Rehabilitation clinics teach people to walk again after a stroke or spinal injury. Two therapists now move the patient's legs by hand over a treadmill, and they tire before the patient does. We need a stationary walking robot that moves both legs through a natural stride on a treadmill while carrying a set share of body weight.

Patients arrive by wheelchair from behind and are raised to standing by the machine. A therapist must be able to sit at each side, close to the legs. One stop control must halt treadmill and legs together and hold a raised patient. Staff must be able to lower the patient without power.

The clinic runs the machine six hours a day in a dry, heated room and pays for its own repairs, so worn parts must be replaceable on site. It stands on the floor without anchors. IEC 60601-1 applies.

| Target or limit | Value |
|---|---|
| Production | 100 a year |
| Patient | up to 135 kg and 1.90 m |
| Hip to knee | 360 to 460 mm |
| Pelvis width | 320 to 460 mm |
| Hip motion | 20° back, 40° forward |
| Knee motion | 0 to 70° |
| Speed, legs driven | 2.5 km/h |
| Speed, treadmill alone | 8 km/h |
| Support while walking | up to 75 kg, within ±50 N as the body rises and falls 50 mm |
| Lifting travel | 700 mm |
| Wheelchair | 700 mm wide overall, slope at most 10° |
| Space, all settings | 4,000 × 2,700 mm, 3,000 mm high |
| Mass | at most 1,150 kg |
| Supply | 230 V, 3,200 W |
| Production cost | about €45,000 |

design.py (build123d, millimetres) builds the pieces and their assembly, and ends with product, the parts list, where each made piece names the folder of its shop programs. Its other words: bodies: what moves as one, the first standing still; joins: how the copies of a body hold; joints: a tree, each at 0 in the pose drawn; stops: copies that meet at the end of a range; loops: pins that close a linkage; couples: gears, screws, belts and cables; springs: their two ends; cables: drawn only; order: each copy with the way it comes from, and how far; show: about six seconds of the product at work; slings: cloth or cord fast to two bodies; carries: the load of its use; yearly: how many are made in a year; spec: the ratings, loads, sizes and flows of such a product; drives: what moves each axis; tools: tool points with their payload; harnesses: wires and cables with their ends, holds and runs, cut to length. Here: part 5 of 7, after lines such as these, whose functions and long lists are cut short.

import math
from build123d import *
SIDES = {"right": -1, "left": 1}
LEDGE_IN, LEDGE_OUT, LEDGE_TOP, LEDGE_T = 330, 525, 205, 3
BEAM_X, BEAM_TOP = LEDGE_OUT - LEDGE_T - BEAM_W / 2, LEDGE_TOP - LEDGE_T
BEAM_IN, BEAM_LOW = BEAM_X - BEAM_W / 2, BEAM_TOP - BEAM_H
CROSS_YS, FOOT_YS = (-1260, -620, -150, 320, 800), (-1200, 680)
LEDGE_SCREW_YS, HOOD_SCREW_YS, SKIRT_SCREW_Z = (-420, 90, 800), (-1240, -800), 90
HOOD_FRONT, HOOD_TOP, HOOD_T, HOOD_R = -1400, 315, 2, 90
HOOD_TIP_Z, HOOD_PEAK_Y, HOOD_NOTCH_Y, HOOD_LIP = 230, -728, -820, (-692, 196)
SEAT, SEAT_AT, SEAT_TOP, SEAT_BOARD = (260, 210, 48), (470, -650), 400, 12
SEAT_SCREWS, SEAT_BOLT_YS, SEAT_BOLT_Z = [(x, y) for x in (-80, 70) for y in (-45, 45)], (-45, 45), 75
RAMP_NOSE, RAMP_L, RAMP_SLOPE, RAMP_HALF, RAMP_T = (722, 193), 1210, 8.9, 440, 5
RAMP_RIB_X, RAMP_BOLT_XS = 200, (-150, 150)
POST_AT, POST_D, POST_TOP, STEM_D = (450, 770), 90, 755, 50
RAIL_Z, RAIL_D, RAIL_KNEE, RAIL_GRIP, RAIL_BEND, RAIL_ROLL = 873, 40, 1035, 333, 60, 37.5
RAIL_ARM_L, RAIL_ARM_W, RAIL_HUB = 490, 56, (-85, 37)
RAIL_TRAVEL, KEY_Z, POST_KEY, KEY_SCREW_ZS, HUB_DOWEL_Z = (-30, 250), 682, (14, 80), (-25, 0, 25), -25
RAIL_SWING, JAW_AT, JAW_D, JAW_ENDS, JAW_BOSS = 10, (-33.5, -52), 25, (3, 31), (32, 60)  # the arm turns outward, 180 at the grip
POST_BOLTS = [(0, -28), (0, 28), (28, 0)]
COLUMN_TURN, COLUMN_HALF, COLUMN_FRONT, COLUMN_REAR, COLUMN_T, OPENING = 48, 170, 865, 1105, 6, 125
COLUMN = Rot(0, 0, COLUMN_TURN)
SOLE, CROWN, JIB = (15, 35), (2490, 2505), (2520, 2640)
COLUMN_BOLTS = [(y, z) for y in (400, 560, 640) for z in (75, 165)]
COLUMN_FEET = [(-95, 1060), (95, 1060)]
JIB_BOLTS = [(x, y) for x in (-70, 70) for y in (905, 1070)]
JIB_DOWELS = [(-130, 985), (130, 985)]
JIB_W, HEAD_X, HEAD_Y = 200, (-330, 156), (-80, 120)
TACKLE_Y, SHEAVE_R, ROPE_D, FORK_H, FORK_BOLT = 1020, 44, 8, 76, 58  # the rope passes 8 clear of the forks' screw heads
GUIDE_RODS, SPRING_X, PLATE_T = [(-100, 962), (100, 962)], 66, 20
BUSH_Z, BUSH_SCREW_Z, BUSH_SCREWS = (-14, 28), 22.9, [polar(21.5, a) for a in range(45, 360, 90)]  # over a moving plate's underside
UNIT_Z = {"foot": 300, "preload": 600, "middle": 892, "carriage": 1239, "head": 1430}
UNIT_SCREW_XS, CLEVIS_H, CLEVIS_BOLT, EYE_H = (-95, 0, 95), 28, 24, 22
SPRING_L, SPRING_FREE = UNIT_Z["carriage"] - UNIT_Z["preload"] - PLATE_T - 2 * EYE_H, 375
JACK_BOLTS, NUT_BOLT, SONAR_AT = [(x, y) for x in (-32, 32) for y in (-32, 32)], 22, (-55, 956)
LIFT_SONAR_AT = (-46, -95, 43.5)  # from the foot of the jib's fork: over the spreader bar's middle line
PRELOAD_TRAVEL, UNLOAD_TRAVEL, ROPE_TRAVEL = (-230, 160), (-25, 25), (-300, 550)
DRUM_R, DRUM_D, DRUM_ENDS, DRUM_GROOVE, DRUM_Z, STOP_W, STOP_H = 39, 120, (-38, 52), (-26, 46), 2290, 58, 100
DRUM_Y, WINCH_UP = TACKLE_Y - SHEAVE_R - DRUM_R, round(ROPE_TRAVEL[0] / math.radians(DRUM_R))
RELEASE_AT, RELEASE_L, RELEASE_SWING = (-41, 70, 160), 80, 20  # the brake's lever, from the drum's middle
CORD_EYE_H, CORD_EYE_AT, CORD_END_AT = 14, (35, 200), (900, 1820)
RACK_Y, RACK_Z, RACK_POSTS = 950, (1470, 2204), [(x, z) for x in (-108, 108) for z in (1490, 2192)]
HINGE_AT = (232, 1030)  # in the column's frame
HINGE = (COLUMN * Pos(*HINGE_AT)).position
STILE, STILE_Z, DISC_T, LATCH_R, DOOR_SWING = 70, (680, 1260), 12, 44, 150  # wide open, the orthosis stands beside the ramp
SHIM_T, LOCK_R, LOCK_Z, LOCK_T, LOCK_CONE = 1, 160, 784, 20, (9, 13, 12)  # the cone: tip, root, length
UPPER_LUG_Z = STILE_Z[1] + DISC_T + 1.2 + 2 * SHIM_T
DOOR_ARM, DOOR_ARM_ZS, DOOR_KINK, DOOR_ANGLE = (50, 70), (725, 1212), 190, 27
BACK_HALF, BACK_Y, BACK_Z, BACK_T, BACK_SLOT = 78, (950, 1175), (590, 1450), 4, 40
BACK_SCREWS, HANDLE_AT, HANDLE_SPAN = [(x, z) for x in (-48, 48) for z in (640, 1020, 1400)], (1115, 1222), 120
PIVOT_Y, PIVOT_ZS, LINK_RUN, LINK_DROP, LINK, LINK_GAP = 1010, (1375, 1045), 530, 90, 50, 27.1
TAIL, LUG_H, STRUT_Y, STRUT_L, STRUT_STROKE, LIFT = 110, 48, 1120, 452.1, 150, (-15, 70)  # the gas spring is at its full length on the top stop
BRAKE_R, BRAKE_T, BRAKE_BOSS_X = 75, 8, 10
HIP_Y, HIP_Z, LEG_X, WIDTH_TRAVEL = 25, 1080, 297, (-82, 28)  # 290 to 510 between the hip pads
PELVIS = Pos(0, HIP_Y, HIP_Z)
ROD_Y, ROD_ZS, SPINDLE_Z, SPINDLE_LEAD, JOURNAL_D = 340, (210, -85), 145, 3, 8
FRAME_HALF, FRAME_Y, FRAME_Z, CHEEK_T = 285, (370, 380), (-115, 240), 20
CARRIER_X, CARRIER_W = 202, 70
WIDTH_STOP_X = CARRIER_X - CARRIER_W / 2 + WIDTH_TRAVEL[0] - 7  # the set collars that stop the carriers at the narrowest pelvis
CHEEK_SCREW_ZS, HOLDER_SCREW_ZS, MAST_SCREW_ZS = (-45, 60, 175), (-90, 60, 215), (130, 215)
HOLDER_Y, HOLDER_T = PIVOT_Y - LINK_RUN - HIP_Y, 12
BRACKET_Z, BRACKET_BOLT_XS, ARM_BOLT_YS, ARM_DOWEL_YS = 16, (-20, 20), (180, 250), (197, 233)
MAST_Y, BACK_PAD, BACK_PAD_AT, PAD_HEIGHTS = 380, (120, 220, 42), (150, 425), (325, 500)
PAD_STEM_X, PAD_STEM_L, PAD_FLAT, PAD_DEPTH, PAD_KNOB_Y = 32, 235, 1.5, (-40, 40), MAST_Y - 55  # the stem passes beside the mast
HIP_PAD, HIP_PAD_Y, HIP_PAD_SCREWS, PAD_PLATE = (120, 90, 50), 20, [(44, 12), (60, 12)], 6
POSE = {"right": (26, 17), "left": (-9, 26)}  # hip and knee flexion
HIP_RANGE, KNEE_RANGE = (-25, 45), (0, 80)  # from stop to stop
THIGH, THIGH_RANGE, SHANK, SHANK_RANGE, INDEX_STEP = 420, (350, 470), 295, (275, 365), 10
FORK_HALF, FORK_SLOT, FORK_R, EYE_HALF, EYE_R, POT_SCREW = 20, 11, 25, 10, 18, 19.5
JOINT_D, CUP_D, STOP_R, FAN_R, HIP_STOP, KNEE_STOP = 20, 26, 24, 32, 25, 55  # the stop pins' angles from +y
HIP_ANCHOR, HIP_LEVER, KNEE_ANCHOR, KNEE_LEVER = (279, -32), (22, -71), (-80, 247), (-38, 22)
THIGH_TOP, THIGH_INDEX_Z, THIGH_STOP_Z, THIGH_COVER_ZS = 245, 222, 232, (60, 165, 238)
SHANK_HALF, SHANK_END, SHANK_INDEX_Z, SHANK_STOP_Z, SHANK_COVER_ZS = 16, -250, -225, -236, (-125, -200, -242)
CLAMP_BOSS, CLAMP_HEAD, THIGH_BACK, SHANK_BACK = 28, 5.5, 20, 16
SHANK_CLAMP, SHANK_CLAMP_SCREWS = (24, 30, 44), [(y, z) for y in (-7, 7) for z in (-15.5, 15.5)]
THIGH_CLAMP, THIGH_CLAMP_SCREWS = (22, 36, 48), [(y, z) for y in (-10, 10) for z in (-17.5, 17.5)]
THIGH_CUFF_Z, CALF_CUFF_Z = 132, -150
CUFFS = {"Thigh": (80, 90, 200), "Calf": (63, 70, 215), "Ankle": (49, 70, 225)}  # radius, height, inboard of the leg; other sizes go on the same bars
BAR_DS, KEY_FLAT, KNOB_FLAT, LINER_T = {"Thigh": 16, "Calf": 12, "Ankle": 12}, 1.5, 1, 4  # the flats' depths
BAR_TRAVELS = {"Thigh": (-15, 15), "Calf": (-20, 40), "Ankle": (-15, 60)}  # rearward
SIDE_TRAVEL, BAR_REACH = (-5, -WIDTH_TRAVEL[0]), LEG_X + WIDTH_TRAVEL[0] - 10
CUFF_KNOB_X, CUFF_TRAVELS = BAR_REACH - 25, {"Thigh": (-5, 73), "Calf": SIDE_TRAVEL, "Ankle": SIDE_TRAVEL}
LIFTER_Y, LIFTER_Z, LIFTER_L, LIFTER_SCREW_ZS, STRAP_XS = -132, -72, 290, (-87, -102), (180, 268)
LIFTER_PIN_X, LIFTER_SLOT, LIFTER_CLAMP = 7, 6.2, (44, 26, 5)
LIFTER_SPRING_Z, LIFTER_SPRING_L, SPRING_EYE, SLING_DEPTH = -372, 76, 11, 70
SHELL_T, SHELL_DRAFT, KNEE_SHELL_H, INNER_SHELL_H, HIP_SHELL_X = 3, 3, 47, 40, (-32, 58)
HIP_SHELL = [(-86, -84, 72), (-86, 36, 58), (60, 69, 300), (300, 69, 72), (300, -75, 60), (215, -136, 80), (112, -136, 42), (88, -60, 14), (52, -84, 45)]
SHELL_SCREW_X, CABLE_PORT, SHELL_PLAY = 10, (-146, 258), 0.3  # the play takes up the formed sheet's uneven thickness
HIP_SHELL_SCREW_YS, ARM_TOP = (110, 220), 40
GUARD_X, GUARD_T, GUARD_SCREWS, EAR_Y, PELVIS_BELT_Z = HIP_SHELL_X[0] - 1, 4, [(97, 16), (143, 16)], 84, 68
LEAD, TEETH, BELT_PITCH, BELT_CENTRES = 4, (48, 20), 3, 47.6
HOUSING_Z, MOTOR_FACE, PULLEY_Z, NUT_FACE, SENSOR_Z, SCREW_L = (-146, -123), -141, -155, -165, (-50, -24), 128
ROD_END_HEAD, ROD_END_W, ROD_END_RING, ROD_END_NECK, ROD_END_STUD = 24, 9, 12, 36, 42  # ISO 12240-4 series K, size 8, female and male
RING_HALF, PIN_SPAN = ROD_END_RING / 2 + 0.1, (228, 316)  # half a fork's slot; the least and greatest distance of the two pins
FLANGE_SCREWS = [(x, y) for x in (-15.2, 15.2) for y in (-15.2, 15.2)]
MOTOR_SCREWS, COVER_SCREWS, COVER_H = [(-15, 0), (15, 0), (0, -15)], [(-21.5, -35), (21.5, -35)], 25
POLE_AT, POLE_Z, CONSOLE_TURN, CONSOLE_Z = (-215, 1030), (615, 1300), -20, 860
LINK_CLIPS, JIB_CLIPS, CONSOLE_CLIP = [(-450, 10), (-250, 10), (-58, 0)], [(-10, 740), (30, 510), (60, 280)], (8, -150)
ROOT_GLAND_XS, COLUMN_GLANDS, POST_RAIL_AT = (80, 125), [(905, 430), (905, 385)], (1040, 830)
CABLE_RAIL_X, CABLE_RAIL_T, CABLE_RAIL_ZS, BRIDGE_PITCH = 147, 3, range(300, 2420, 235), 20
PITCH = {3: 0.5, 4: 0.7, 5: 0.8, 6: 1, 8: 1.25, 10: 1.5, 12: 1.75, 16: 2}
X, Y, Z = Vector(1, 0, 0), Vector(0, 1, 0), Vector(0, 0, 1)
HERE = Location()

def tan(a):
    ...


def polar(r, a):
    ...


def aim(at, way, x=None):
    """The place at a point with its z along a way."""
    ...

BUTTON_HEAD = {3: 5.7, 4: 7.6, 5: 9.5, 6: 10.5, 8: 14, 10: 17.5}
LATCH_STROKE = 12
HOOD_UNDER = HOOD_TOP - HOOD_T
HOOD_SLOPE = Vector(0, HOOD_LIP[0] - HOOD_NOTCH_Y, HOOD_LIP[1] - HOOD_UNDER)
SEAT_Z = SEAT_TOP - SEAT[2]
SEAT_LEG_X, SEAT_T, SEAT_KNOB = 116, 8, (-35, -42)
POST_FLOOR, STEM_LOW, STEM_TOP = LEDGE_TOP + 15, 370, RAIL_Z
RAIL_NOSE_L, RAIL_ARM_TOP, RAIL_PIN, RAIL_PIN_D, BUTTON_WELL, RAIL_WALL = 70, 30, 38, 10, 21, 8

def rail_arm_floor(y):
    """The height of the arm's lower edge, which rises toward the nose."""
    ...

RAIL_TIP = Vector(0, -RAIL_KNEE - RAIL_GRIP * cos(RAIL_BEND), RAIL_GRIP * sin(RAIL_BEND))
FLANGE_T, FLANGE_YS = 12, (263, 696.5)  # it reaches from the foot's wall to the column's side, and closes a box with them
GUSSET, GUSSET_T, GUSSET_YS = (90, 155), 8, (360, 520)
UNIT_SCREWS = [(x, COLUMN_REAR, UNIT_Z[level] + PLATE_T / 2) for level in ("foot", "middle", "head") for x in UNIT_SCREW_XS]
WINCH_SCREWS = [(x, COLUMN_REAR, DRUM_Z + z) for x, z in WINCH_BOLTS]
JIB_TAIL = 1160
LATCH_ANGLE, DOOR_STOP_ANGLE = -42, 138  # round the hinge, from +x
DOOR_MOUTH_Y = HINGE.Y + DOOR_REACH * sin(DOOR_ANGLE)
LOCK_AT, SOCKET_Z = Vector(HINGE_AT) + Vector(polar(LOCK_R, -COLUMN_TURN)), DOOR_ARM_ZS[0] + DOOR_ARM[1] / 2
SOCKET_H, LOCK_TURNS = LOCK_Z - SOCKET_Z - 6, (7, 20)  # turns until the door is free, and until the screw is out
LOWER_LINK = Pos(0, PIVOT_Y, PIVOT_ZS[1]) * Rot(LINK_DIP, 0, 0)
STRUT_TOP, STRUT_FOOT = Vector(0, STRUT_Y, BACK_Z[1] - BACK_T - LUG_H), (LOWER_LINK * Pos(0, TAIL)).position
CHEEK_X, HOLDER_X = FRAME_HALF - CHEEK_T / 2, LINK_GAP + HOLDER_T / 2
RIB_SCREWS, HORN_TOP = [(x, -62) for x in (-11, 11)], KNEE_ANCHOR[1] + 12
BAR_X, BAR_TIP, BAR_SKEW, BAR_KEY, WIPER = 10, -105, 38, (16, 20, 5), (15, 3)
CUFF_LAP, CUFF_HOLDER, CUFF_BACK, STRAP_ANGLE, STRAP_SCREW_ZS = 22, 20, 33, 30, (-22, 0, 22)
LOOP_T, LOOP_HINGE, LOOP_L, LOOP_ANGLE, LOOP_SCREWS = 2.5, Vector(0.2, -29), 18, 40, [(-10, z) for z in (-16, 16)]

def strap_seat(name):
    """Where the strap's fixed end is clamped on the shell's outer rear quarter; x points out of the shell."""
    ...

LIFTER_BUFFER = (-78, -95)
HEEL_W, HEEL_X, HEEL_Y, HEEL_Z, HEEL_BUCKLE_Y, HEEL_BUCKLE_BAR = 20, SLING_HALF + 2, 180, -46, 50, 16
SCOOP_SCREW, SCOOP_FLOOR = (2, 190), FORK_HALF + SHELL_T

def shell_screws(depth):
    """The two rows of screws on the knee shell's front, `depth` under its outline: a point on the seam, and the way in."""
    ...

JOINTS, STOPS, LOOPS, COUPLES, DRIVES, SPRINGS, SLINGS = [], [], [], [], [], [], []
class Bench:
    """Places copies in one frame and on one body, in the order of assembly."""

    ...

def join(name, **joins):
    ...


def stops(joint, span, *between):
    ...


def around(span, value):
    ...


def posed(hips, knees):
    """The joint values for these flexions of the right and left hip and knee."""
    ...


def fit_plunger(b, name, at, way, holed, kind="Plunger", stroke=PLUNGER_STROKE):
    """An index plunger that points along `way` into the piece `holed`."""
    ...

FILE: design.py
def fit_hood_seats_and_ramp(b):
    hood = b.aside()
    skirt = hood.put("Hood skirt")
    top = hood.put("Hood top", weld=skirt)
    cheeks = [hood.put("Hood cheek", Pos(s * (LEDGE_IN + HOOD_T / 2), 0), Y * 200, weld=top) for s in (-1, 1)]
    for s, cheek in zip((-1, 1), cheeks):
        hood.put("Hood wing", Pos(s * (LEDGE_IN + HOOD_T + LEDGE_OUT - LEDGE_T) / 2, 0), Y * 120, weld=[cheek, skirt])
    hood.put("Hood slope", aim((0, HOOD_NOTCH_Y, HOOD_UNDER), X.cross(HOOD_SLOPE), X), Y * 200, weld=cheeks)
    b.take("hood", hood, Z * 260)
    for name, s in SIDES.items():
        b.buttons(6, 12, [(s * LEDGE_OUT, y, SKIRT_SCREW_Z) for y in HOOD_SCREW_YS], X * -s)
        seat = b.aside(Pos(s * SEAT_AT[0], SEAT_AT[1], SEAT_Z) * Rot(0, 0, 90 - 90 * s))
        upholster(seat, "Seat", seat.put("Seat board"))
        seat.put("Seat bracket", out=-Z * 50)
        seat.step([seat.copy("Board screw", aim((x, y, -SEAT_T), -Z)) for x, y in SEAT_SCREWS], -Z * 25)
        seat.put("Ball knob", aim((SEAT_LEG_X + 4, -s * SEAT_KNOB[0], SEAT_KNOB[1]), X), X * 30)
        b.take(f"{name} seat", seat, X * s * 300)
        b.screws(10, 20, [(s * (LEDGE_OUT + SEAT_T), SEAT_AT[1] + y, SEAT_BOLT_Z) for y in SEAT_BOLT_YS], X * -s)
    ramp, slope = b.aside(), Pos(0, *RAMP_NOSE) * Rot(-RAMP_SLOPE, 0, 0)
    sheet = ramp.put("Ramp plate", slope)
    ribs = [ramp.put("Ramp rib", Pos(s * RAMP_RIB_X, 0), -Z * 200, weld=sheet) for s in (-1, 1)]
    ramp.put("Ramp head", Pos(0, CROSS_YS[-1] + 40), -Z * 200, weld=ribs)
    for s in (-1, 1):
        ramp.put("Ramp cheek", Pos(s * (RAMP_HALF + RAMP_T / 2), 0), X * s * 50, weld=sheet)
    ramp.put("Ramp mat", slope, glue=sheet)
    b.take("ramp", ramp, Y * 200)
    b.screws(8, 16, [(x, CROSS_YS[-1], BEAM_LOW + 40 + RAMP_T) for x in RAMP_BOLT_XS], -Z, then=[Z * 110])


def upholster(b, name, board):
    foam = b.put(f"{name} foam", out=Z * 60, glue=board)
    b.put(f"{name} cover", out=Z * 60, glue=[board, foam])


def fit_post(b, name, s):
    post, body = b.at(Pos(s * POST_AT[0], POST_AT[1])), f"{name} handrail"
    pillar, keyed = post.aside(), Rot(0, 0, s * (90 + RAIL_SWING / 2))
    pillar.put("Post tube", keyed, weld=pillar.put("Post foot", Pos(0, 0, LEDGE_TOP) * Rot(0, 0, 90 - 90 * s)))
    post.take(f"{name} post", pillar, Z * 100)
    post.screws(10, 30, [(s * x, y, POST_FLOOR) for x, y in POST_BOLTS], -Z)
    spring = post.unit({"Rail spring rod": "frame", "Rail spring tube": f"{name} rail arm"}, HERE, Z * 560)
    guide = post.aside(keyed)
    guide.put("Post sleeve", Pos(0, 0, POST_TOP))
    stem = guide.put("Post stem", out=Z * 400, body=body)
    key = guide.put("Post key", Pos(0, 0, KEY_Z), Y * 40)
    post.take(f"{name} stem", guide, Z * 560)
    post.at(keyed).buttons(8, 20, [(0, POST_D / 2, KEY_Z + z) for z in KEY_SCREW_ZS], -Y)
    post.joint(body, "slide", "frame", body, (0, 0, KEY_Z), Z, RAIL_TRAVEL, holds_by=spring)
    stops(body, RAIL_TRAVEL, stem, key)
    return stem


def fit_handrail(b, name, s, stem):
    top = b.at(Pos(s * POST_AT[0], POST_AT[1], RAIL_Z), f"{name} rail arm")
    arm, cross = top.aside(), aim((0, *JAW_AT), X * s, Y)
    hub = arm.put("Rail hub")
    boss = arm.put("Jaw boss", cross, -Y * 40, weld=hub)
    sheet = arm.put("Rail arm", out=-Y * 60, weld=hub)
    walls = [arm.put("Rail arm side", Pos(t * (RAIL_ARM_W / 2 - 1.5), 0), X * t * 30, weld=[sheet, hub, boss]) for t in (-1, 1)]
    arm.put("Rail nose", Pos(0, -RAIL_ARM_L), -Y * 100, weld=[sheet, *walls])
    arm.put("Rail arm floor", aim((0, 0, rail_arm_floor(0)), (0, -rail_arm_floor(1) + rail_arm_floor(0), 1), X), -Z * 80, weld=walls)
    clamp = arm.at(cross)
    jaw = clamp.put("Tapped rail jaw", Rot(180, 0, 0), -Z * 35)
    clamp.put("Rail jaw", out=Z * 35)
    clamp.put("Locking lever", aim((0, 0, JAW_ENDS[1]), Z, Y * s), Z * 64)
    top.take(f"{name} rail arm", arm, Z * 150)
    top.put("Nut M8", Pos(0, 0, RAIL_HUB[1] - BUTTON_WELL), Z * 30)
    dowels = [top.dowel(12, 16, (t * STEM_D / 2, 0, HUB_DOWEL_Z), X * -t, press=hub) for t in (-1, 1)]
    top.joint(f"{name} rail width", "hinge", f"{name} handrail", top.body, (0, 0, HUB_DOWEL_Z), Z * s, (0, RAIL_SWING), holds_by=[jaw, stem])
    stops(f"{name} rail width", (0, RAIL_SWING), dowels[0], stem)
    grip = top.at(Rot(0, -s * RAIL_ROLL, 0))
    tube, along = grip.put("Handrail", out=-Y * 80), (RAIL_TIP + Y * RAIL_KNEE).normalized()
    grip.put("Rail plug", aim(RAIL_TIP, along), along * 30, press=tube)
    knob = top.aside(aim((0, RAIL_PIN - RAIL_ARM_L, 0), -Z))
    knob.dowel(RAIL_PIN_D, 60, (0, 0, 4), Z, press=knob.put("Rail knob"))
    top.take(f"{name} rail knob", knob, -Z * 65)


def fit_drive(b, name, anchor, pin, out, anchor_body, pin_body, swings=True, pins=X, outlet=-Y, rise=0, covered=False):
    """A linear drive between two pins. It gives its motor, and the ends of its motor's and its force sensor's cables."""
    length, case, rod = (anchor - pin).length, f"{name} drive" if swings else anchor_body, f"{name} screw" if swings else pin_body
    d, nut_body, rotor_body = b.aside(aim(anchor, anchor - pin, pins), case), f"{name} nut", f"{name} rotor"
    d.put("Drive housing")
    d.unit({"Nut bearing outer": case, "Nut bearing inner": nut_body}, Pos(0, 0, HOUSING_Z[1] - 20), Z * 30)
    spindle = d.put("Nut spindle", out=-Z * 50, body=nut_body)
    d.put("Lock nut", Pos(0, 0, HOUSING_Z[1]), Z * 20, nut_body)
    m = d.at(Pos(0, -BELT_CENTRES))
    motor = m.unit({"Drive motor": case, "Drive rotor": rotor_body}, Pos(0, 0, MOTOR_FACE), Z * 60)
    m.screws(3, 10, [(x, y, HOUSING_Z[0]) for x, y in MOTOR_SCREWS], Z)
    small = m.put("Motor pulley", Pos(0, 0, PULLEY_Z), -Z * 30, rotor_body)
    m.grubs(3, 4, [(2.5, 0, PULLEY_Z - 9)], -X, rotor_body)
    large = d.put("Nut pulley", Pos(0, 0, PULLEY_Z), -Z * 30, nut_body, press=spindle)  # the fit centres it, and the set screw carries its 2.6 N m
    d.grubs(4, 6, [(14, 0, PULLEY_Z)], -X, nut_body)
    belt = d.put("Drive belt", Pos(0, 0, PULLEY_Z) * Rot(0, 0, -90), "wound")  # endless, and pushed on together with its two pulleys
    screw = [d.copy("Ball nut", Pos(0, 0, NUT_FACE), nut_body), d.copy("Ball screw", Pos(0, 0, ROD_END_NECK - length), rod)]
    d.step(screw, -Z * 130)  # the ball nut, the screw's rod end and the force sensor are tightened on their shoulders, with threadlocker
    if covered:
        d.put("Belt cover", Pos(0, 0, HOUSING_Z[0]), -Z * 160)
        d.screws(3, 30, [(x, y, HOUSING_Z[0] - COVER_H) for x, y in COVER_SCREWS], Z)
    d.put("Guide tube")
    d.screws(4, 12, [(x, y, HOUSING_Z[1] + 5) for x, y in FLANGE_SCREWS], -Z)
    sensor, gauge = d.put("Force sensor", out=Z * 30), d.at(Pos(0, 0, SENSOR_Z[0] + 6))
    d.put("Jam nut", Pos(0, 0, SENSOR_Z[1]), Z * 30)  # the anchor end is turned until the motor lies in the leg's plane, and locked there
    d.unit({"Anchor end": case, "Anchor end ring": anchor_body}, HERE, Z * 30)
    d.unit({"Rod end": rod, "Rod end ring": pin_body}, Pos(0, 0, -length) * Rot(180, 0, 0), -Z * 30)
    for z, body in ((0, anchor_body), (-length, pin_body)):
        for s in (-1, 1):
            d.put("Thrust washer", aim((s * (ROD_END_W / 2 + 0.05), 0, z), X * s), X * s * 10, body)
    b.take(f"{name} drive", d, out)
    if swings:
        d.joint(f"{name} swing", "hinge", anchor_body, case, (0, 0, 0), X)
        d.joint(f"{name} stroke", "slide", case, rod, (0, 0, NUT_FACE), Z, (length - PIN_SPAN[1], length - PIN_SPAN[0]))
        LOOPS.append({"between": [rod, pin_body], "at": b.point(pin), "axis": b.way(X)})
    d.joint(nut_body, "hinge", case, nut_body, (0, 0, HOUSING_Z[1]), Z)
    m.joint(rotor_body, "hinge", case, rotor_body, (0, 0, MOTOR_FACE), Z)
    COUPLES.append({"follows": nut_body, "drive": f"{name} stroke" if swings else name, "ratio": (-360 if swings else 360) / LEAD, "between": screw, "unit": True})
    COUPLES.append({"follows": rotor_body, "drive": nut_body, "between": [small, large], "belt": belt})
    return dict(motor=motor, motor_end=m.end(motor[0], "lead", (0, -8, MOTOR_FACE + 71), Z), force_end=gauge.end(sensor, "lead", outlet * 12, outlet + Z * rise))


def fit_joint(b, s, fork, eye, eye_body, stop):
    """Thrust washers, axle, bearings and stop pin of a hip or knee, about x through the origin of the fork's bench. It gives the axle and the pin."""
    b.step([b.copy("Joint spacer", aim(X * (t * EYE_HALF), X * t), eye_body) for t in (-1, 1)], -Y * 70)
    axle = b.put("Joint axle", aim((0, 0, 0), X * s), X * s * 50, eye_body, press=eye)
    for t in (-1, 1):
        b.put("Joint bearing", aim(X * (t * FORK_SLOT), X * t), X * t * 20, press=fork)
    return axle, b.dowel(8, 40, (0, *polar(STOP_R, stop)), -X, press=fork)


def fit_potentiometer(b, s, axle, eye_body):
    case, shaft = b.unit({"Potentiometer": b.body, "Potentiometer shaft": eye_body}, aim(X * (s * FORK_HALF), X * s, Z), X * s * 20)
    join(shaft, glue=axle)
    b.screws(3, 10, [(s * (FORK_HALF + 3), 0, z) for z in (-POT_SCREW, POT_SCREW)], X * -s)
    return case


def fit_clamp(b, side, name, half, z):
    """A cuff clamp with its bar, on a link's outer side. It gives the bench whose x points outward from that side, the bar and its key."""
    s = SIDES[side]
    piece, size, screws = ("Thigh clamp", THIGH_CLAMP, THIGH_CLAMP_SCREWS) if name == "Thigh" else ("Cuff clamp", SHANK_CLAMP, SHANK_CLAMP_SCREWS)
    c = b.at(Pos(s * half, 0, z) * Rot(0, 90 - 90 * s, 0))
    g = c.aside()
    clamp = g.put(piece)
    for t in (-1, 1) * (name != "Thigh"):
        g.put("Bar bush", aim((BAR_X, t * size[1] / 2, 0), Y * t), Y * t * 15, press=clamp)
    bar = g.put(f"{name} cuff bar", Pos(BAR_X, 0) * Rot(0, 0, -BAR_SKEW), Y * 130, f"{side} {name.lower()} cuff bar")
    key = g.put("Bar key", Pos(0, 0, BAR_DS[name] / 2 - KEY_FLAT), -X * 30)
    c.take(f"{side} {name.lower()} clamp", g, X * 30)
    c.screws(5, 25, [(size[0] - CLAMP_HEAD, *at) for at in screws], -X)
    return c, bar, key


def fit_cuff(c, bar, key, side, name, half):
    """The bar slides fore and aft under its lever. The cuff is made up at the bench, goes on over the bar's tip, and slides sideways under its knob."""
    (radius, _, inboard), r, title = CUFFS[name], BAR_DS[name] / 2, f"{side} {name.lower()} cuff"
    rod, g = c.at(Pos(BAR_X, 0), f"{title} bar"), c.aside(Pos(-half - inboard, 0), title)
    lever = c.put("Cuff lever", aim((BAR_X + r + 16, 0, 0), X, (0, 2, -SIDES[side])), X * 30)
    shell, inner, outer = g.put(f"{name} cuff"), g.at(Pos(-radius - 4, 0)), g.at(strap_seat(name))
    g.put("Cuff insert", aim((inboard - CUFF_KNOB_X, radius + CUFF_BACK, 0), Y), Y * 20, press=shell)
    for seat, spots, out in ((inner, LOOP_SCREWS, -X), (outer, [(0, z) for z in STRAP_SCREW_ZS], X)):
        for at in spots:
            seat.put("Strap insert", aim((0, *at), out), out * 10, press=shell)
    g.put(f"{name} cuff liner", out=-Y * 40, glue=shell)
    loop = inner.put("Thigh strap loop" if name == "Thigh" else "Shank strap loop", out=-X * 30)
    inner.screws(4, 6, [(-LOOP_T, *at) for at in LOOP_SCREWS], X, "Countersunk screw")
    g.put(f"{name} cuff strap", out="threaded", tie=loop)
    outer.put("Strap plate", out=X * 10)
    outer.buttons(4, 8, [(4, 0, z) for z in STRAP_SCREW_ZS], -X)
    c.take(title, g, -X * 70)
    grip = c.at(Pos(-half - CUFF_KNOB_X, radius + 16), rod.body)
    knob = grip.put("Thumb knob", aim((0, r - KNOB_FLAT + 15, 0), Y), Y * 25, title)
    c.setting(f"{title} depth", rod.body, (BAR_X, 0, 0), Y, BAR_TRAVELS[name], lever, bar, key)
    grip.setting(f"{title} side", title, (0, 0, 0), X, CUFF_TRAVELS[name], knob, bar)


def fit_lifter(b, side, s):
    bracket = b.put("Lifter bracket", out=-Y * 40)
    b.screws(6, 40, [(0, EYE_R - 10, z) for z in LIFTER_SCREW_ZS], -Y)
    b.put("Buffer", aim((s * 14, *LIFTER_BUFFER), X * s), X * s * 20)
    pin = b.dowel(6, 20, (-LIFTER_PIN_X, LIFTER_Y, LIFTER_Z), Y, press=bracket)
    line = b.at(Pos(0, LIFTER_Y - 3), f"{side} lifter")
    bar = line.put("Lifter bar", Pos(0, 0, LIFTER_Z) * Rot(0, 90 + 90 * s, 0), -Y * 30)
    clamp = b.put("Lifter clamp", Pos(0, LIFTER_Y - 6, LIFTER_Z), -Y * 30)
    screw, = b.buttons(6, 20, [(LIFTER_PIN_X, LIFTER_Y - 6 - LIFTER_CLAMP[2], LIFTER_Z)], Y)
    line.joint(f"{side} lifter side", "slide", b.body, line.body, (0, 0, LIFTER_Z), X * s, SIDE_TRAVEL, holds_by=[clamp, bar])
    for end, met in zip(SIDE_TRAVEL, (screw, pin)[::s]):
        stops(f"{side} lifter side", [end], bar, met)
    tabs = []
    for x in STRAP_XS:
        g = line.at(Pos(-s * x, 0, LIFTER_SPRING_Z))
        spring, upper, hook = g.copy("Lifter spring"), g.copy("Spring eye", Pos(0, 0, LIFTER_SPRING_L)), g.copy("Spring hook", Rot(0, 180, 0))
        g.step([spring, upper, hook], -Y * 40)
        tabs.append(line.put("Sling tab", Pos(-s * x, 0, LIFTER_SPRING_Z - SPRING_EYE + 1), [Z * 4.5, -X * 15], linked=hook))
        buckle = line.put("Strap buckle", Pos(-s * x, 0, LIFTER_Z - 45), -Y * 40)
        line.put("Lifter strap", Pos(-s * x, 0, LIFTER_Z), "threaded", tie=[bar, upper], sew=buckle)  # looped round both and shut by its buckle, which sets the pull
    foot = line.at(Pos(-s * sum(STRAP_XS) / 2, 0, LIFTER_SPRING_Z - SPRING_EYE + 1))
    sling = foot.put("Foot sling", out=-Z * 40, sew=tabs)
    foot.put("Instep strap", out=-Y * 70, sew=sling)
    heel = foot.at(Pos(0, 0, HEEL_Z) * Rot(0, 90 - 90 * s, 0))
    buckle = heel.put("Heel buckle", aim((HEEL_X - 1, HEEL_BUCKLE_Y, 0), Z, Y), X * 30, sew=sling)
    heel.put("Heel strap", out="threaded", sew=sling, tie=buckle)


def shell_place(way, at=0):
    return aim(X * at, X * way, Y * way)


def build_leg(pelvis, side, s):
    """One leg with its hip arm, built aside, bolted on, wired and closed. It gives the arm's bench and its board."""
    carrier, upper, thigh, shank, ankle = (f"{side} {link}" for link in ("carrier", "thigh bar", "thigh", "shank", "shank bar"))
    hip_angle, knee_angle = POSE[side]
    a = pelvis.aside(Pos(s * LEG_X, 0), carrier)
    u = a.at(Rot(-hip_angle, 0, 0), upper)
    t = u.at(Pos(0, 0, -THIGH), thigh)
    k = t.at(Rot(knee_angle, 0, 0), shank)
    f = k.at(Pos(0, 0, -SHANK), ankle)

    arm, lever = a.put("Hip arm"), (Rot(-hip_angle, 0, 0) * Pos(0, *HIP_LEVER)).position
    hip = fit_drive(a, f"{side} hip", Vector(0, *HIP_ANCHOR), lever, -Z * 70, carrier, upper, pins=-X, outlet=X * -s, covered=True)
    a.dowel(8, 40, (0, *HIP_ANCHOR), -X, press=arm)
    bar = u.put("Thigh bar", out=-Y * 60)
    axle, hip_stop = fit_joint(a, s, arm, bar, upper, HIP_STOP)
    hip_pot = fit_potentiometer(a, s, axle, upper)
    u.dowel(8, 20, (0, *HIP_LEVER), -X, press=bar)

    link = t.put("Thigh", out=-Y * 60)
    t.put("Thigh cover", out=Y * 30)
    t.buttons(4, 12, [(x, THIGH_BACK, z) for x in (-15, 15) for z in THIGH_COVER_ZS], -Y)
    thigh_stop, = t.buttons(5, 10, [(0, THIGH_BACK, THIGH_STOP_Z)], -Y)
    thigh_lock = fit_plunger(t, f"{side} thigh pin", (s * FORK_HALF, 0, THIGH_INDEX_Z), X * -s, bar)
    lower = k.put("Shank", out=-Z * 70)
    axle, knee_stop = fit_joint(t, s, link, lower, shank, KNEE_STOP)
    knee_pot = fit_potentiometer(t, s, axle, shank)
    lever = (Rot(knee_angle, 0, 0) * Pos(0, *KNEE_LEVER)).position
    knee = fit_drive(t, f"{side} knee", Vector(0, *KNEE_ANCHOR), lever, -Y * 80, thigh, shank, rise=0.6)
    t.dowel(8, 40, (0, *KNEE_ANCHOR), -X, press=link)
    k.dowel(8, 20, (0, *KNEE_LEVER), -X, press=lower)
    t.put("Shell rib", out=[Z * 3, -Y * 80])
    t.buttons(4, 10, [(x, y, HORN_TOP + 3) for x, y in RIB_SCREWS], -Z)

    slider = f.put("Shank bar", out=-Z * 130)
    k.put("Shank cover", out=Y * 30)
    k.buttons(3, 10, [(x, SHANK_BACK, z) for x in (-12.5, 12.5) for z in SHANK_COVER_ZS], -Y)
    shank_stop, = k.buttons(5, 8, [(0, SHANK_BACK, SHANK_STOP_Z)], -Y)
    shank_lock = fit_plunger(k, f"{side} shank pin", (s * SHANK_HALF, 0, SHANK_INDEX_Z), X * -s, slider)
    f.put("Buffer", aim((0, -11.9, 0), -Y), -Y * 20)
    fit_lifter(k, side, s)
    for bench, name, half, z in ((k, "Calf", SHANK_HALF, CALF_CUFF_Z), (f, "Ankle", 9, 0)):
        fit_cuff(*fit_clamp(bench, side, name, half, z), side, name, half)
    clamp, *keyed = fit_clamp(t, side, "Thigh", FORK_HALF, THIGH_CUFF_Z)

    pad = a.aside(aim((-s * FORK_HALF, HIP_PAD_Y, 0), X * -s, Y))
    upholster(pad, "Hip pad", pad.put("Hip pad plate"))
    a.take(f"{side} hip pad", pad, X * -s * 40)
    a.screws(5, 45, [(s * FORK_HALF, y, z) for y, z in HIP_PAD_SCREWS], X * -s)
    a.step([a.copy("Guard spacer", aim((-s * FORK_HALF, *at), X * -s)) for at in GUARD_SCREWS], X * -s * 60)
    a.put("Hip guard", Pos(s * (GUARD_X - GUARD_T / 2), 0), X * -s * 60)
    a.buttons(6, 30, [(s * (GUARD_X - GUARD_T), *at) for at in GUARD_SCREWS], X * s)

    pelvis.take(f"{side} leg", a, X * s * 350)
    a, t, clamp = (Bench(bench.frame, bench.body, pelvis.steps) for bench in (a, t, clamp))
    a.screws(10, 50, [(s * (FORK_HALF - 11), y, BRACKET_Z) for y in ARM_BOLT_YS], X * -s)
    board = wire_leg(side, s, a, t, hip, knee, hip_pot, knee_pot)
    for half, way in (("inner", -s), ("outer", s)):
        t.put(f"{side.title()} {half} knee shell", shell_place(way, way * SHELL_PLAY), X * way * 70)
        t.buttons(4, 10, [(way * (SCOOP_FLOOR + SHELL_PLAY + (0.5 if half == "outer" else 0.35)), *SCOOP_SCREW)], X * -way)
        for at, inward in shell_screws((SHELL_SCREW_X - BUTTON_HEAD[4] / 2) * tan(SHELL_DRAFT) - SHELL_PLAY):
            t.buttons(4, 8, [at + X * (way * SHELL_SCREW_X)], inward)
    fit_cuff(clamp, *keyed, side, "Thigh", FORK_HALF)

    a.joint(f"{side} hip", "hinge", carrier, upper, (0, 0, 0), -X, around(HIP_RANGE, hip_angle))
    t.joint(f"{side} thigh length", "slide", upper, thigh, (0, 0, THIGH_INDEX_Z), -Z, around(THIGH_RANGE, THIGH), **thigh_lock)
    t.joint(f"{side} knee", "hinge", thigh, shank, (0, 0, 0), X, around(KNEE_RANGE, knee_angle))
    shank_lock["after"].update({f"{side} hip": HIP_RANGE[0] - hip_angle, f"{side} knee": 60 - knee_angle})
    thigh_lock["after"].update({f"{side} knee": KNEE_RANGE[1] - knee_angle, f"{side} hip": -hip_angle})
    k.joint(f"{side} shank length", "slide", shank, ankle, (0, 0, SHANK_INDEX_Z), -Z, around(SHANK_RANGE, SHANK), **shank_lock)
    stops(f"{side} hip", around(HIP_RANGE, hip_angle), bar, hip_stop)
    stops(f"{side} knee", around(KNEE_RANGE, knee_angle), lower, knee_stop)
    stops(f"{side} thigh length", around(THIGH_RANGE, THIGH), bar, thigh_stop)
    stops(f"{side} shank length", around(SHANK_RANGE, SHANK), slider, shank_stop)
    # 0.19 N m (1.1 in peaks) through 2.4 : 1 and a lead of 4, on levers of 74 and 44: ratios 279 and 166.
    DRIVES.append({"joint": f"{side} hip", "by": hip["motor"], "rated": 48, "peak": 275, "speed": 150})
    DRIVES.append({"joint": f"{side} knee", "by": knee["motor"], "rated": 28, "peak": 160, "speed": 250})
    return a, board


def fit_sheave(b, name, place, axle="Sheave axle"):
    """A rope sheave in its fork, whose foot is screwed down at the place."""
    f, seat = b.aside(place), b.at(place)
    f.put("Sheave fork")
    wheel = f.aside(aim((0, 0, FORK_H), X), name)
    rim = wheel.put("Sheave")
    _, outer = wheel.unit({"Sheave bearing inner": b.body, "Sheave bearing outer": name}, Pos(0, 0, -7), Z * 30)
    for s in (-1, 1):
        wheel.put("Sheave spacer", aim(Z * (s * 7), Z * s), Z * s * 20, b.body)
    f.take(f"{name} wheel", wheel, Z * 100)
    join(outer, press=rim)
    pin = f.put(axle, Pos(0, 0, FORK_H), -X * 60)
    f.grubs(5, 10, [(16.5, 0, FORK_H + 10)], -Z)
    seat.take(name, f, [Z * 5, -Y * 260])
    for s in (-1, 1):
        seat.screws(8, 20, [(0, s * FORK_BOLT, 10)], -Z, then=[Z * 125, -Y * 260])
    seat.joint(name, "hinge", b.body, name, (0, 0, FORK_H), X)
    return pin


def fit_sonar(b, at, outlet=-Y):
    """A distance sensor that looks along z. It gives the end of its cable."""
    return b.end(b.put("Distance sensor", Pos(at), Z * 50), "lead", Vector(at) - Z * 26 + outlet * 9, outlet)

def build_spring_unit(column):
    b = column.aside()
    foot, middle, head = (b.at(Pos(0, 0, UNIT_Z[level])) for level in ("foot", "middle", "head"))
    low, high = (b.at(Pos(0, 0, UNIT_Z[level]), level) for level in ("preload", "carriage"))

    def fix(level):
        level.grubs(6, 12, [(x, y - 10, PLATE_T / 2) for x, y in GUIDE_RODS], Y)

    def collars(level, z):
        spots = [Vector(x, y, z) for x, y in GUIDE_RODS]
        names = [level.copy("Stop collar", Pos(at), "frame") for at in spots]
        level.step(names, Z * 1150)
        level.grubs(6, 8, [at - Y * 10 for at in spots], Y, "frame")
        return names[-1]

    def sliding(level, piece, eye_z, way):
        g = level.aside()
        slab = g.put(piece)
        for x, y in GUIDE_RODS:
            bush = g.put("Ball bush", Pos(x, y))
            g.screws(5, 16, [(x + u, y + v, BUSH_SCREW_Z) for u, v in BUSH_SCREWS], -Z)
        g.step([g.copy("Eye bolt", aim((s * SPRING_X, TACKLE_Y, eye_z), way, X)) for s in (-1, 1)], way * 40)
        b.take(piece.lower(), g, Z * 900)
        return slab, bush

    def clevis(level, z, way):
        name = level.put("Clevis", aim((0, TACKLE_Y, z), way, X), way * 10 - Y * 100)
        level.buttons(8, 25, [Vector(0, TACKLE_Y + s * CLEVIS_BOLT, z) + way * 10 for s in (-1, 1)], -way, then=[X * 19, -Y * 150])
        return name

    foot.put("Unit foot")
    jack = foot.unit({"Preload motor": "frame", "Preload spindle": "preload spindle"}, Pos(0, TACKLE_Y), -Z * 580)
    foot.screws(8, 30, [(x, TACKLE_Y + y, PLATE_T) for x, y in JACK_BOLTS], -Z)
    sonars = [fit_sonar(foot, (*SONAR_AT, PLATE_T))]
    b.step([b.copy("Guide rod", Pos(x, y)) for x, y in GUIDE_RODS], Z * 600)
    fix(foot)
    below = collars(low, PRELOAD_TRAVEL[0] + BUSH_Z[0] - 7)
    _, bush = sliding(low, "Preload plate", PLATE_T, Z)
    for end, collar in zip(PRELOAD_TRAVEL, (below, collars(low, PRELOAD_TRAVEL[1] + BUSH_Z[1] + 7))):
        stops("preload", [end], bush, collar)
    jack_nut = low.put("Preload nut", Pos(0, TACKLE_Y, PLATE_T), Z * 300)
    low.screws(6, 20, [(0, TACKLE_Y + s * NUT_BOLT, PLATE_T + 8) for s in (-1, 1)], -Z)
    middle.put("Unit middle", out=Z * 600)
    fix(middle)
    sonars.append(fit_sonar(middle, (*SONAR_AT, PLATE_T)))
    lower = clevis(middle, PLATE_T, Z)
    for s in (-1, 1):
        eye = Vector(s * SPRING_X, TACKLE_Y, UNIT_Z["preload"] + PLATE_T + EYE_H)
        SPRINGS.append({"copy": b.put("Unloading spring", Pos(eye), Z * 850), "from": ["preload", b.point(eye)], "to": ["carriage", b.point(eye + Z * SPRING_L)]})
    carriage, _ = sliding(high, "Carriage plate", 0, -Z)
    for k, end in enumerate(UNLOAD_TRAVEL, 1):
        stops("unloading", [end], carriage, f"Carriage stop-{k}")
    upper = clevis(high, 0, -Z)
    anchor, pin = Vector(0, 0, UNIT_Z["middle"] + PLATE_T + CLEVIS_H), Vector(0, 0, UNIT_Z["carriage"] - CLEVIS_H)
    line = b.at(Pos(0, TACKLE_Y) * Rot(0, 0, 180))
    drive = fit_drive(line, "unloading", anchor, pin, Y * 150, "frame", "carriage", False)
    line.dowel(8, 20, anchor, X, then=[Y * 150], press=lower)
    line.dowel(8, 20, pin, X, "carriage", then=[Y * 150], press=upper)
    fit_sheave(high, "moving sheave", Pos(0, TACKLE_Y, PLATE_T))
    head.put("Unit head")
    fix(head)
    low.joint("preload", "slide", "frame", "preload", (0, TACKLE_Y, 0), Z, PRELOAD_TRAVEL)
    foot.joint("preload spindle", "hinge", "frame", "preload spindle", (0, TACKLE_Y, 0), Z)
    high.joint("unloading", "slide", "frame", "carriage", (0, TACKLE_Y, 0), Z, UNLOAD_TRAVEL)
    COUPLES.append({"follows": "preload spindle", "drive": "preload", "ratio": -90, "between": [jack[1], jack_nut], "unit": True})
    DRIVES.append({"joint": "preload", "by": jack, "rated": 2000, "peak": 3000, "speed": 10, "brake": True})
    DRIVES.append({"joint": "unloading", "by": drive["motor"], "rated": 640, "peak": 1500, "speed": 190})
    column.take("spring unit", b, -Y * 300)
    column.screws(8, 20, UNIT_SCREWS, -Y)
    return dict(drive, preload_end=foot.end(jack[0], "lead", (100, TACKLE_Y - 80, -36), -Y), sonars=sonars)


def build_column(b):
    w = b.aside(COLUMN)
    sole = w.put("Column sole")
    wall = w.put("Column wall", weld=sole)
    sides = [w.put(piece, out=X * s * 100, weld=[sole, wall]) for piece, s in (("Column console side", -1), ("Column door side", 1))]
    for sheet, s in zip(sides, (-1, 1)):
        rails = [w.copy("Cable rail", Pos(s * CABLE_RAIL_X, 0, z)) for z in CABLE_RAIL_ZS]
        w.step(rails, [X * -s * 70, -Y * 260])
        join(sheet, weld=rails)
        for z in (UNLOAD_TRAVEL[0] - STOP_H / 2, UNLOAD_TRAVEL[1] + PLATE_T + STOP_H / 2):
            w.put("Carriage stop", Pos(s * (COLUMN_HALF - COLUMN_T - STOP_W / 2), TACKLE_Y, UNIT_Z["carriage"] + z), [X * -s * 70, -Y * 200], weld=sheet)
    for x, z in RACK_POSTS:
        w.put("Rack post", Pos(x, 0, z), -Y * 50, weld=wall)
    crown = w.put("Column crown", weld=sides)
    w.put("Column tie", Pos(0, COLUMN_FRONT + COLUMN_T / 2, BEAM_TOP), -Y * 50, weld=sides)
    foot_wall, square = w.put("Foot wall", Pos(-COLUMN_HALF, 0), -X * 50, weld=[sole, sides[0]]), w.at(COLUMN.inverse())
    flange = square.put("Column flange", Pos(-LEDGE_OUT, 0), X * 50, weld=[sole, foot_wall, sides[1]])
    for y in GUSSET_YS:
        square.put("Column gusset", Pos(-LEDGE_OUT - FLANGE_T, y, SOLE[1]), Z * 200, weld=[sole, flange])
    lugs = [w.put("Lower hinge lug", Pos(*HINGE_AT, STILE_Z[0] - DISC_T - 1), X * 50, weld=sides[1]),
            w.put("Upper hinge lug", Pos(*HINGE_AT, UPPER_LUG_Z), X * 50, weld=sides[1])]
    w.put("Lock arm", Pos(0, 0, LOCK_Z), X * 50, weld=sides[1])
    for z in (POLE_Z[0] - 12, POLE_Z[1]):
        w.put("Pole lug", Pos(*POLE_AT, z), -X * 50, weld=sides[0])
    w.step([w.copy("Levelling foot", Pos(x, y)) for x, y in COLUMN_FEET], -Z * 60)
    b.put("Column packer", Pos(-LEDGE_OUT, 0), -X * 50)
    b.take("column", w, -X * 200)
    b.screws(10, 25, [(-LEDGE_OUT - FLANGE_T, y, z) for y, z in COLUMN_BOLTS], X)

    j, column = b.aside(), b.at(COLUMN)
    turned_j = j.at(COLUMN)
    beam = turned_j.put("Jib beam", weld=turned_j.put("Jib plate"))
    head = j.put("Jib head", out=-Y * 100, weld=beam)
    caps = [j.put("Jib cap", aim((x, sum(HEAD_Y) / 2, sum(JIB) / 2), X * s, Y), X * s * 50, weld=head) for x, s in zip(HEAD_X, (-1, 1))]
    tail = turned_j.put("Jib cap", aim((0, JIB_TAIL, sum(JIB) / 2), Y, X), Y * 50, weld=beam)
    gusset = j.put("Jib gusset", weld=tail)
    j.put("Jib rim", weld=[caps[1], gusset])
    j.put("Jib stay", weld=[head, gusset])
    for x, y in JIB_DOWELS:
        column.dowel(10, 28, (x, y, CROWN[1]), -Z, press=crown)
    b.take("jib", j, Z * 100)
    column.step([column.copy("Bolt washer", aim((x, y, CROWN[0]), -Z)) for x, y in JIB_BOLTS], [-Z * 10, -Y * 260])
    column.screws(12, 30, [(x, y, CROWN[0] - 2.5) for x, y in JIB_BOLTS], Z, then=[-Y * 260])
    fit_sheave(column, "column sheave", Pos(0, TACKLE_Y, CROWN[0]) * Rot(0, 180, 0))
    jib_end = Pos(0, SHEAVE_R, JIB[0]) * Rot(0, 180, 0)
    pin = fit_sheave(column, "jib sheave", jib_end, "Load pin")
    top = column.at(jib_end)
    top.put("Switch bracket", out=-X * 60)
    top.screws(5, 12, [(-25, y, 24) for y in (-12, 12)], X)
    limit = fit_sonar(top, LIFT_SONAR_AT, -X)

    column.put("Cord eye", aim((*CORD_EYE_AT, JIB[0]), -Z, Y), -Z * 20)
    column.put("Cord eye", aim((COLUMN_HALF, *CORD_END_AT), X, Y), X * 20)
    winch = column.aside(Pos(0, DRUM_Y, DRUM_Z), "winch")
    motor = [winch.copy("Winch motor", body="frame"), winch.copy("Winch shaft")]
    release = winch.copy("Release lever", Pos(RELEASE_AT), "release lever")
    winch.step([*motor, release], Z)
    winch.joint("emergency release", "hinge", "frame", "release lever", RELEASE_AT, -X, (0, RELEASE_SWING), holds_by=[motor[0], release])
    stops("emergency release", (0, RELEASE_SWING), motor[0], release)
    drum = winch.put("Drum", aim((0, 0, 0), X, Z), X * 100)
    winch.put("Drum washer", aim((DRUM_ENDS[1], 0, 0), X), X * 20)
    winch.screws(8, 20, [(DRUM_ENDS[1] + 4, 0, 0)], -X)
    column.take("winch", winch, -Y * 300)
    column.screws(8, 20, WINCH_SCREWS, -Y)
    per_degree = math.radians(DRUM_R)
    winch.joint("winch", "hinge", "frame", "winch", (0, 0, 0), -X, [round(v / per_degree) for v in ROPE_TRAVEL])
    b.joint("rope", "cord", "frame", "spreader", (0, 0, JIB[0] - FORK_H), -Z, [round(v / per_degree) * per_degree for v in ROPE_TRAVEL])
    COUPLES.append({"follows": "rope", "drive": "winch", "ratio": per_degree, "drum": drum})
    DRIVES.append({"joint": "winch", "by": motor, "rated": 80, "peak": 120, "speed": 90, "brake": True})
    return lugs, dict(limit=limit, pin_end=top.end(pin, "lead", (-42, 0, FORK_H), -X), winch_end=winch.end(motor[0], "lead", (-82, 33, 130), -Y),
                      brake_end=winch.end(motor[0], "lead", (-82, 33, 155), -Y), limits_end=winch.end(motor[0], "lead", (-82, 33, 105), -Y))


def fit_pivot(b, piece, half, y, z, body):
    b.put(piece, Pos(0, y, z), X * (2 * half + 20), body)
    for s in (-1, 1):
        b.put("Large washer", aim((s * half, y, z), X * s), X * s * 20, body)
        b.screws(8, 16, [(s * (half + 2), y, z)], X * -s, "Button screw", body)


def build_door(b, lugs):
    d = b.aside(body="door")
    h = d.at(Pos(HINGE))
    halves, brake_at = [], Vector(0, PIVOT_Y, PIVOT_ZS[0] - BRAKE_R)
    for side, s in SIDES.items():
        shell = d.aside()
        halves.append(shell.put(f"{side.title()} post half"))
        for z in PIVOT_ZS:
            shell.put("Pivot boss", aim((s * (LINK_GAP + SHIM_T), PIVOT_Y, z), X * s), X * -s * 80, weld=halves[-1])
        shell.put("Brake boss", aim(brake_at + X * (s * BRAKE_BOSS_X), X * s), X * -s * 80, weld=halves[-1])
        d.take(f"{side} post half", shell, X * s * 100)
    join(halves[1], weld=halves[0])
    d.put("Post rail", Pos(0, *POST_RAIL_AT), -Z * 300, weld=halves)
    lid = d.aside()
    sheet = lid.put("Post lid", Pos(0, 0, BACK_Z[1]))
    top_lugs = [lid.put("Strut lug", Pos(STRUT_TOP + X * (s * 10.2)) * Rot(-90, 0, 0), -Z * 50, weld=sheet) for s in (-1, 1)]
    d.take("post lid", lid, Z * 100)
    join(sheet, weld=halves)
    d.put("Post floor", Pos(0, 0, BACK_Z[0]), -Z * 50, weld=halves)
    roots = []
    for z in DOOR_ARM_ZS:
        arm = h.put("Door arm", Pos(DOOR_KINK, 0, z) * Rot(0, 0, DOOR_ANGLE), -X * 50, weld=halves[0])
        roots.append(h.put("Door root", Pos(0, 0, z), -X * 50, weld=arm))
    socket = h.put("Lock socket", Pos(LOCK_R, 0, SOCKET_Z), Z * 30, weld=roots[0])
    stile = h.put("Door stile", out=-X * 50, weld=roots)
    ends = [h.put("Stile foot", Pos(0, 0, STILE_Z[0]), -Z * 50, weld=stile), h.put("Latch disc", Pos(0, 0, STILE_Z[1]), weld=stile)]
    for end, z, s in zip(ends, STILE_Z, (-1, 1)):
        h.put("Pivot bush", aim((0, 0, z + s * DISC_T), Z * s), Z * s * 30, press=end)
    d.put("Cable bushing", aim((BACK_T - BACK_HALF, DOOR_MOUTH_Y, DOOR_ARM_ZS[0]), X), [X * 75, Y * 200], press=halves[0])
    b.take("door", d, Y * 300)
    hinge, lug_top = b.at(Pos(HINGE)), UPPER_LUG_Z + 15
    for k in range(2):
        hinge.put("Shim", Pos(0, 0, STILE_Z[1] + DISC_T + 1 + k * SHIM_T), Y * 100, "door")
    hinge.dowel(16, 30, (0, 0, STILE_Z[0] - DISC_T - 1), Z, press=lugs[0])
    hinge.dowel(16, 30, (0, 0, lug_top - 15), -Z, press=lugs[1])
    stop, = hinge.screws(10, 25, [(*polar(LATCH_R, DOOR_STOP_ANGLE), lug_top)], -Z)
    latch = fit_plunger(hinge, "door latch", (*polar(LATCH_R, LATCH_ANGLE), lug_top), -Z, ends[1], "Latch", LATCH_STROKE)
    folded = {**posed((-10, -10), (70, 70)), "winch": WINCH_UP}
    lock = hinge.at(Pos(LOCK_R, 0, SOCKET_Z + SOCKET_H), "door lock")
    cone = lock.put("Lock screw", out=Z * 60)
    lock.dowel(8, 80, (0, 0, 45), -X, press=cone)
    lock.joint("door lock", "screw", "frame", "door lock", (0, 0, 0), Z, (0, 360 * LOCK_TURNS[1]), pitch=PITCH[16], comes_out=True, holds_by=[cone, socket])
    stops("door lock", [0], cone, socket)
    # With the links on their top stop and the handrails down, the legs pass over them as they hang without power; longer ones are first pushed in at their index pins.
    lowered = {f"{side} handrail": RAIL_TRAVEL[0] for side in SIDES}
    latch["after"].update({**posed((-2, -2), (3, 3)), **lowered, "winch": WINCH_UP, "door lock": 360 * LOCK_TURNS[0]}, lift=LIFT[1])
    hinge.joint("door", "hinge", "frame", "door", (0, 0, STILE_Z[1]), Z, (0, DOOR_SWING), **latch)
    stops("door", (0, DOOR_SWING), ends[1], stop)

    def hubs(g, tubes, z):
        for tube, at in zip(tubes, (Vector(0, PIVOT_Y, z), Vector(0, PIVOT_Y - LINK_RUN, z - LINK_DROP))):
            yield g.put("Link hub", aim(at, X), X * 70, weld=tube), at

    def bushes(g, seats):
        for hub, at in list(seats):
            for s in (-1, 1):
                g.put("Pivot bush", aim(at + X * (s * (LINK / 2 + 1)), X * s), X * s * 30, press=hub)

    def pin_to_post(z):
        b.step([b.copy("Shim", aim((s * LINK_GAP, PIVOT_Y, z), X * s), "door") for s in (-1, 1)], Y * 200)
        fit_pivot(b, "Post pin", BACK_HALF, PIVOT_Y, z, "door")

    low = b.aside(body="lower link")
    tube = low.put("Lower link", LOWER_LINK)
    tail_lugs = [low.put("Strut lug", LOWER_LINK * Pos(s * 10.2, TAIL), Y * 50, weld=tube) for s in (-1, 1)]
    bushes(low, hubs(low, (tube, tube), PIVOT_ZS[1]))
    clips = {s: [low.at(LOWER_LINK).clip(8, (s * LINK / 2, y, z), X * s, Vector(0, *polar(1, a)), 8) for (y, z), a in zip(LINK_CLIPS, (270, 270, 245))] for s in (-1, 1)}
    b.take("lower link", low, Vector(0, -LINK_RUN, -LINK_DROP) * 0.4)
    pin_to_post(PIVOT_ZS[1])
    up = b.aside(body="upper link")
    level = up.put("Upper link", Pos(0, PIVOT_Y, PIVOT_ZS[0]))
    nose = up.put("Link nose", Pos(0, PIVOT_Y - LINK_RUN, PIVOT_ZS[0] - LINK_DROP) * Rot(45, 0, 0), -Y * 50, weld=level)
    sector = up.put("Brake sector", Pos(0, PIVOT_Y, PIVOT_ZS[0]), -Z * 50, weld=level)
    bushes(up, hubs(up, (level, nose), PIVOT_ZS[0]))
    b.take("upper link", up, -Y * 150)
    pin_to_post(PIVOT_ZS[0])
    along = STRUT_FOOT - STRUT_TOP
    strut = [b.copy("Balance spring tube", aim(STRUT_TOP, along, X), "balance tube"), b.copy("Balance spring rod", aim(STRUT_FOOT, along, X), "balance rod")]
    b.step(strut, Y * 100)  # it is pinned in and out unloaded, and the orthosis is hung on, with the links on their top stop
    b.dowel(10, 28, STRUT_TOP, -X, "door", press=top_lugs)
    b.dowel(10, 28, STRUT_FOOT, -X, "lower link", press=tail_lugs)
    door = b.at(body="door")
    door.put("Door handle", Pos(BACK_HALF, *HANDLE_AT), X * 30)
    feet = [Vector(BACK_HALF, HANDLE_AT[0], HANDLE_AT[1] + s * HANDLE_SPAN / 2) for s in (-1, 1)]
    door.screws(6, 20, [at + X * 10 for at in feet], -X)
    door.step([door.copy("Nut M6", aim(at - X * BACK_T, -X)) for at in feet], [-X * 42, Y * 100])
    door.grubs(10, 25, [brake_at - X * (BRAKE_T / 2)], X)  # run up to the sector, with threadlocker
    brake = door.put("Brake lever", aim(brake_at + X * (BRAKE_T / 2 + 80), X, -Z), X * 90)
    b.joint("lift", "hinge", "door", "lower link", (0, PIVOT_Y, PIVOT_ZS[1]), -X, LIFT, holds_by=[brake, sector], after=folded)
    STOPS.extend({"joint": "lift", "at": end, "between": [tube, halves[1]]} for end in LIFT)
    b.joint("pelvis level", "hinge", "lower link", "pelvis", (0, PIVOT_Y - LINK_RUN, PIVOT_ZS[1] - LINK_DROP), X)
    b.joint("upper link", "hinge", "door", "upper link", (0, PIVOT_Y, PIVOT_ZS[0]), -X)
    LOOPS.append({"between": ["upper link", "pelvis"], "at": Vector(0, PIVOT_Y - LINK_RUN, PIVOT_ZS[0] - LINK_DROP), "axis": X})
    b.joint("balance swing", "hinge", "door", "balance tube", STRUT_TOP, X)
    b.joint("balance stroke", "slide", "balance tube", "balance rod", STRUT_TOP, along.normalized(), around((STRUT_L - STRUT_STROKE, STRUT_L), along.length), holds_by=strut)
    LOOPS.append({"between": ["balance rod", "lower link"], "at": STRUT_FOOT, "axis": X})
    return clips


def build_orthosis(b):
    p = b.aside(PELVIS, "pelvis")
    p.put("Back plate")
    p.put("Pad mast", out=Y * 60)
    p.buttons(8, 25, [(0, FRAME_Y[0], z) for z in MAST_SCREW_ZS], Y)
    p.step([p.copy("Holder plate", Pos(s * HOLDER_X, 0)) for s in (-1, 1)], Y * 60)
    p.buttons(6, 25, [(s * HOLDER_X, FRAME_Y[0], z) for s in (-1, 1) for z in HOLDER_SCREW_ZS], Y)
    slides = p.aside()
    spindle = slides.put("Width spindle", Pos(0, ROD_Y, SPINDLE_Z), body="handwheel")
    carriers, collars = {}, {s: Vector(s * WIDTH_STOP_X, ROD_Y, ROD_ZS[0]) for s in SIDES.values()}
    for side, s in SIDES.items():
        c = slides.at(Pos(s * CARRIER_X, ROD_Y), f"{side} carrier")
        width_nut = c.put("Width nut", aim((0, 0, SPINDLE_Z), X), X * s * 160)
        carriers[s] = c.put("Hip carrier", out=X * s * 180)
        c.grubs(6, 12, [(0, 11, SPINDLE_Z)], -Y)
        bracket = c.put("Hip bracket", Pos(0, -ROD_Y, BRACKET_Z) * Rot(0, 90 - 90 * s, 0), -Y * 40)
        c.screws(10, 50, [(x, 6, BRACKET_Z) for x in BRACKET_BOLT_XS], -Y)
        for y in ARM_DOWEL_YS:
            c.dowel(8, 20, (s * (LEG_X - FORK_HALF - CARRIER_X - 2), y - ROD_Y, BRACKET_Z), X * -s, press=bracket)
        for z in ROD_ZS:
            for t in (-1, 1):
                c.put("Rod bush", aim((t * CARRIER_W / 2, 0, z), X * t), X * t * 30, press=carriers[s])
        c.joint(f"{side} width", "slide", "pelvis", c.body, (0, 0, ROD_ZS[0]), X * s, WIDTH_TRAVEL)
        stops(f"{side} width", WIDTH_TRAVEL[:1], carriers[s], slides.put("Stop collar", aim(collars[s], X, -Z), Z * 40))
        COUPLES.append({"follows": f"{side} width", "drive": "handwheel", "ratio": SPINDLE_LEAD / 360, "between": [width_nut, spindle], "unit": True})
    slides.step([slides.copy("Pelvis rod", Pos(0, ROD_Y, z)) for z in ROD_ZS], X * 600)
    slides.grubs(6, 8, [at - Y * 10 for at in collars.values()], Y)
    p.take("width slides", slides, -Y * 100)
    for s in (-1, 1):
        cheek = p.put("Frame cheek", Pos(s * CHEEK_X, 0), X * s * 70)
        p.put("Spindle bush", aim((s * CHEEK_X, ROD_Y, SPINDLE_Z), X), X * s * 70, press=cheek)
        p.screws(8, 25, [(s * CHEEK_X, FRAME_Y[1], z) for z in CHEEK_SCREW_ZS], -Y)
        p.grubs(6, 12, [(s * CHEEK_X, ROD_Y - 10, z) for z in ROD_ZS], Y)
    wheel = p.at(aim((-FRAME_HALF - 8, ROD_Y, SPINDLE_Z), -X, (0, 1, 1)), "handwheel")
    wheel.put("Handwheel", out=Z * 40)
    wheel.grubs(5, 8, [(0, JOURNAL_D / 2, 8)], -Y)
    # For a narrow pelvis the cuffs and lifter bars are first set outward; the legs then pass each other at any width. For a wide one the handrails are swung out.
    travels = {"lifter": SIDE_TRAVEL, **{f"{name.lower()} cuff": span for name, span in CUFF_TRAVELS.items()}}
    set_out = {f"{side} {part} side": span[1] for side in SIDES for part, span in travels.items()}
    set_out.update({f"{side} rail width": RAIL_SWING for side in SIDES})
    p.joint("handwheel", "hinge", "pelvis", "handwheel", (0, ROD_Y, SPINDLE_Z), X, [v * 360 / SPINDLE_LEAD for v in WIDTH_TRAVEL], after={**set_out, **posed((20, 20), (10, 10)), "winch": WINCH_UP})
    y, z = BACK_PAD_AT
    rest = p.at(body="back pad")
    clamp = rest.put("Pad clamp", Pos(0, MAST_Y, z), -Y * 80)
    lever = rest.put("Long clamping lever", aim((-20, MAST_Y, z), -X, -Z), -X * 50)
    stem = rest.put("Pad stem", aim((PAD_STEM_X, y, z), Y, -X), -Y * 90, "pad stem")
    knob = rest.put("Thumb knob", Pos(PAD_STEM_X, PAD_KNOB_Y, z + 25 - PAD_FLAT), Z * 30)
    rest.setting("pad depth", "pad stem", (PAD_STEM_X, PAD_KNOB_Y, z), -Y, PAD_DEPTH, knob, stem, after={"back pad": PAD_HEIGHTS[1] - z})
    p.joint("back pad", "slide", "pelvis", "back pad", (0, MAST_Y, z), Z, around(PAD_HEIGHTS, z), holds_by=[clamp, "Pad mast-1"])
    stops("back pad", around(PAD_HEIGHTS, z), lever, "Pad mast-1")
    pad = rest.at(aim((0, y, z), -Y, X), "pad stem")
    slab = pad.put("Back pad plate", out=Z * 30)
    pad.buttons(8, 20, [(PAD_STEM_X, 0, PAD_PLATE)], -Z)
    upholster(pad, "Back pad", slab)
    legs = {side: build_leg(p, side, s) for side, s in SIDES.items()}
    b.take("orthosis", p, -Y * 200)
    for z in PIVOT_ZS:
        fit_pivot(b, "Holder pin", LINK_GAP + HOLDER_T, PIVOT_Y - LINK_RUN, z - LINK_DROP, "pelvis")
    return legs


def fit_hip_shell(b, side, s):
    a, rim = b.at(PELVIS * Pos(s * LEG_X, 0), f"{side} carrier"), HIP_SHELL_X[0]
    a.step([a.copy("Shell standoff", Pos(0, y, ARM_TOP)) for y in HIP_SHELL_SCREW_YS], Z * 20)
    a.put(f"{side.title()} hip shell", shell_place(s, s * rim), X * s * 100)
    a.buttons(4, 10, [(0, y, HIP_SHELL[3][1] + SHELL_PLAY + (rim + BUTTON_HEAD[4] / 2) * tan(SHELL_DRAFT)) for y in HIP_SHELL_SCREW_YS], -Z)
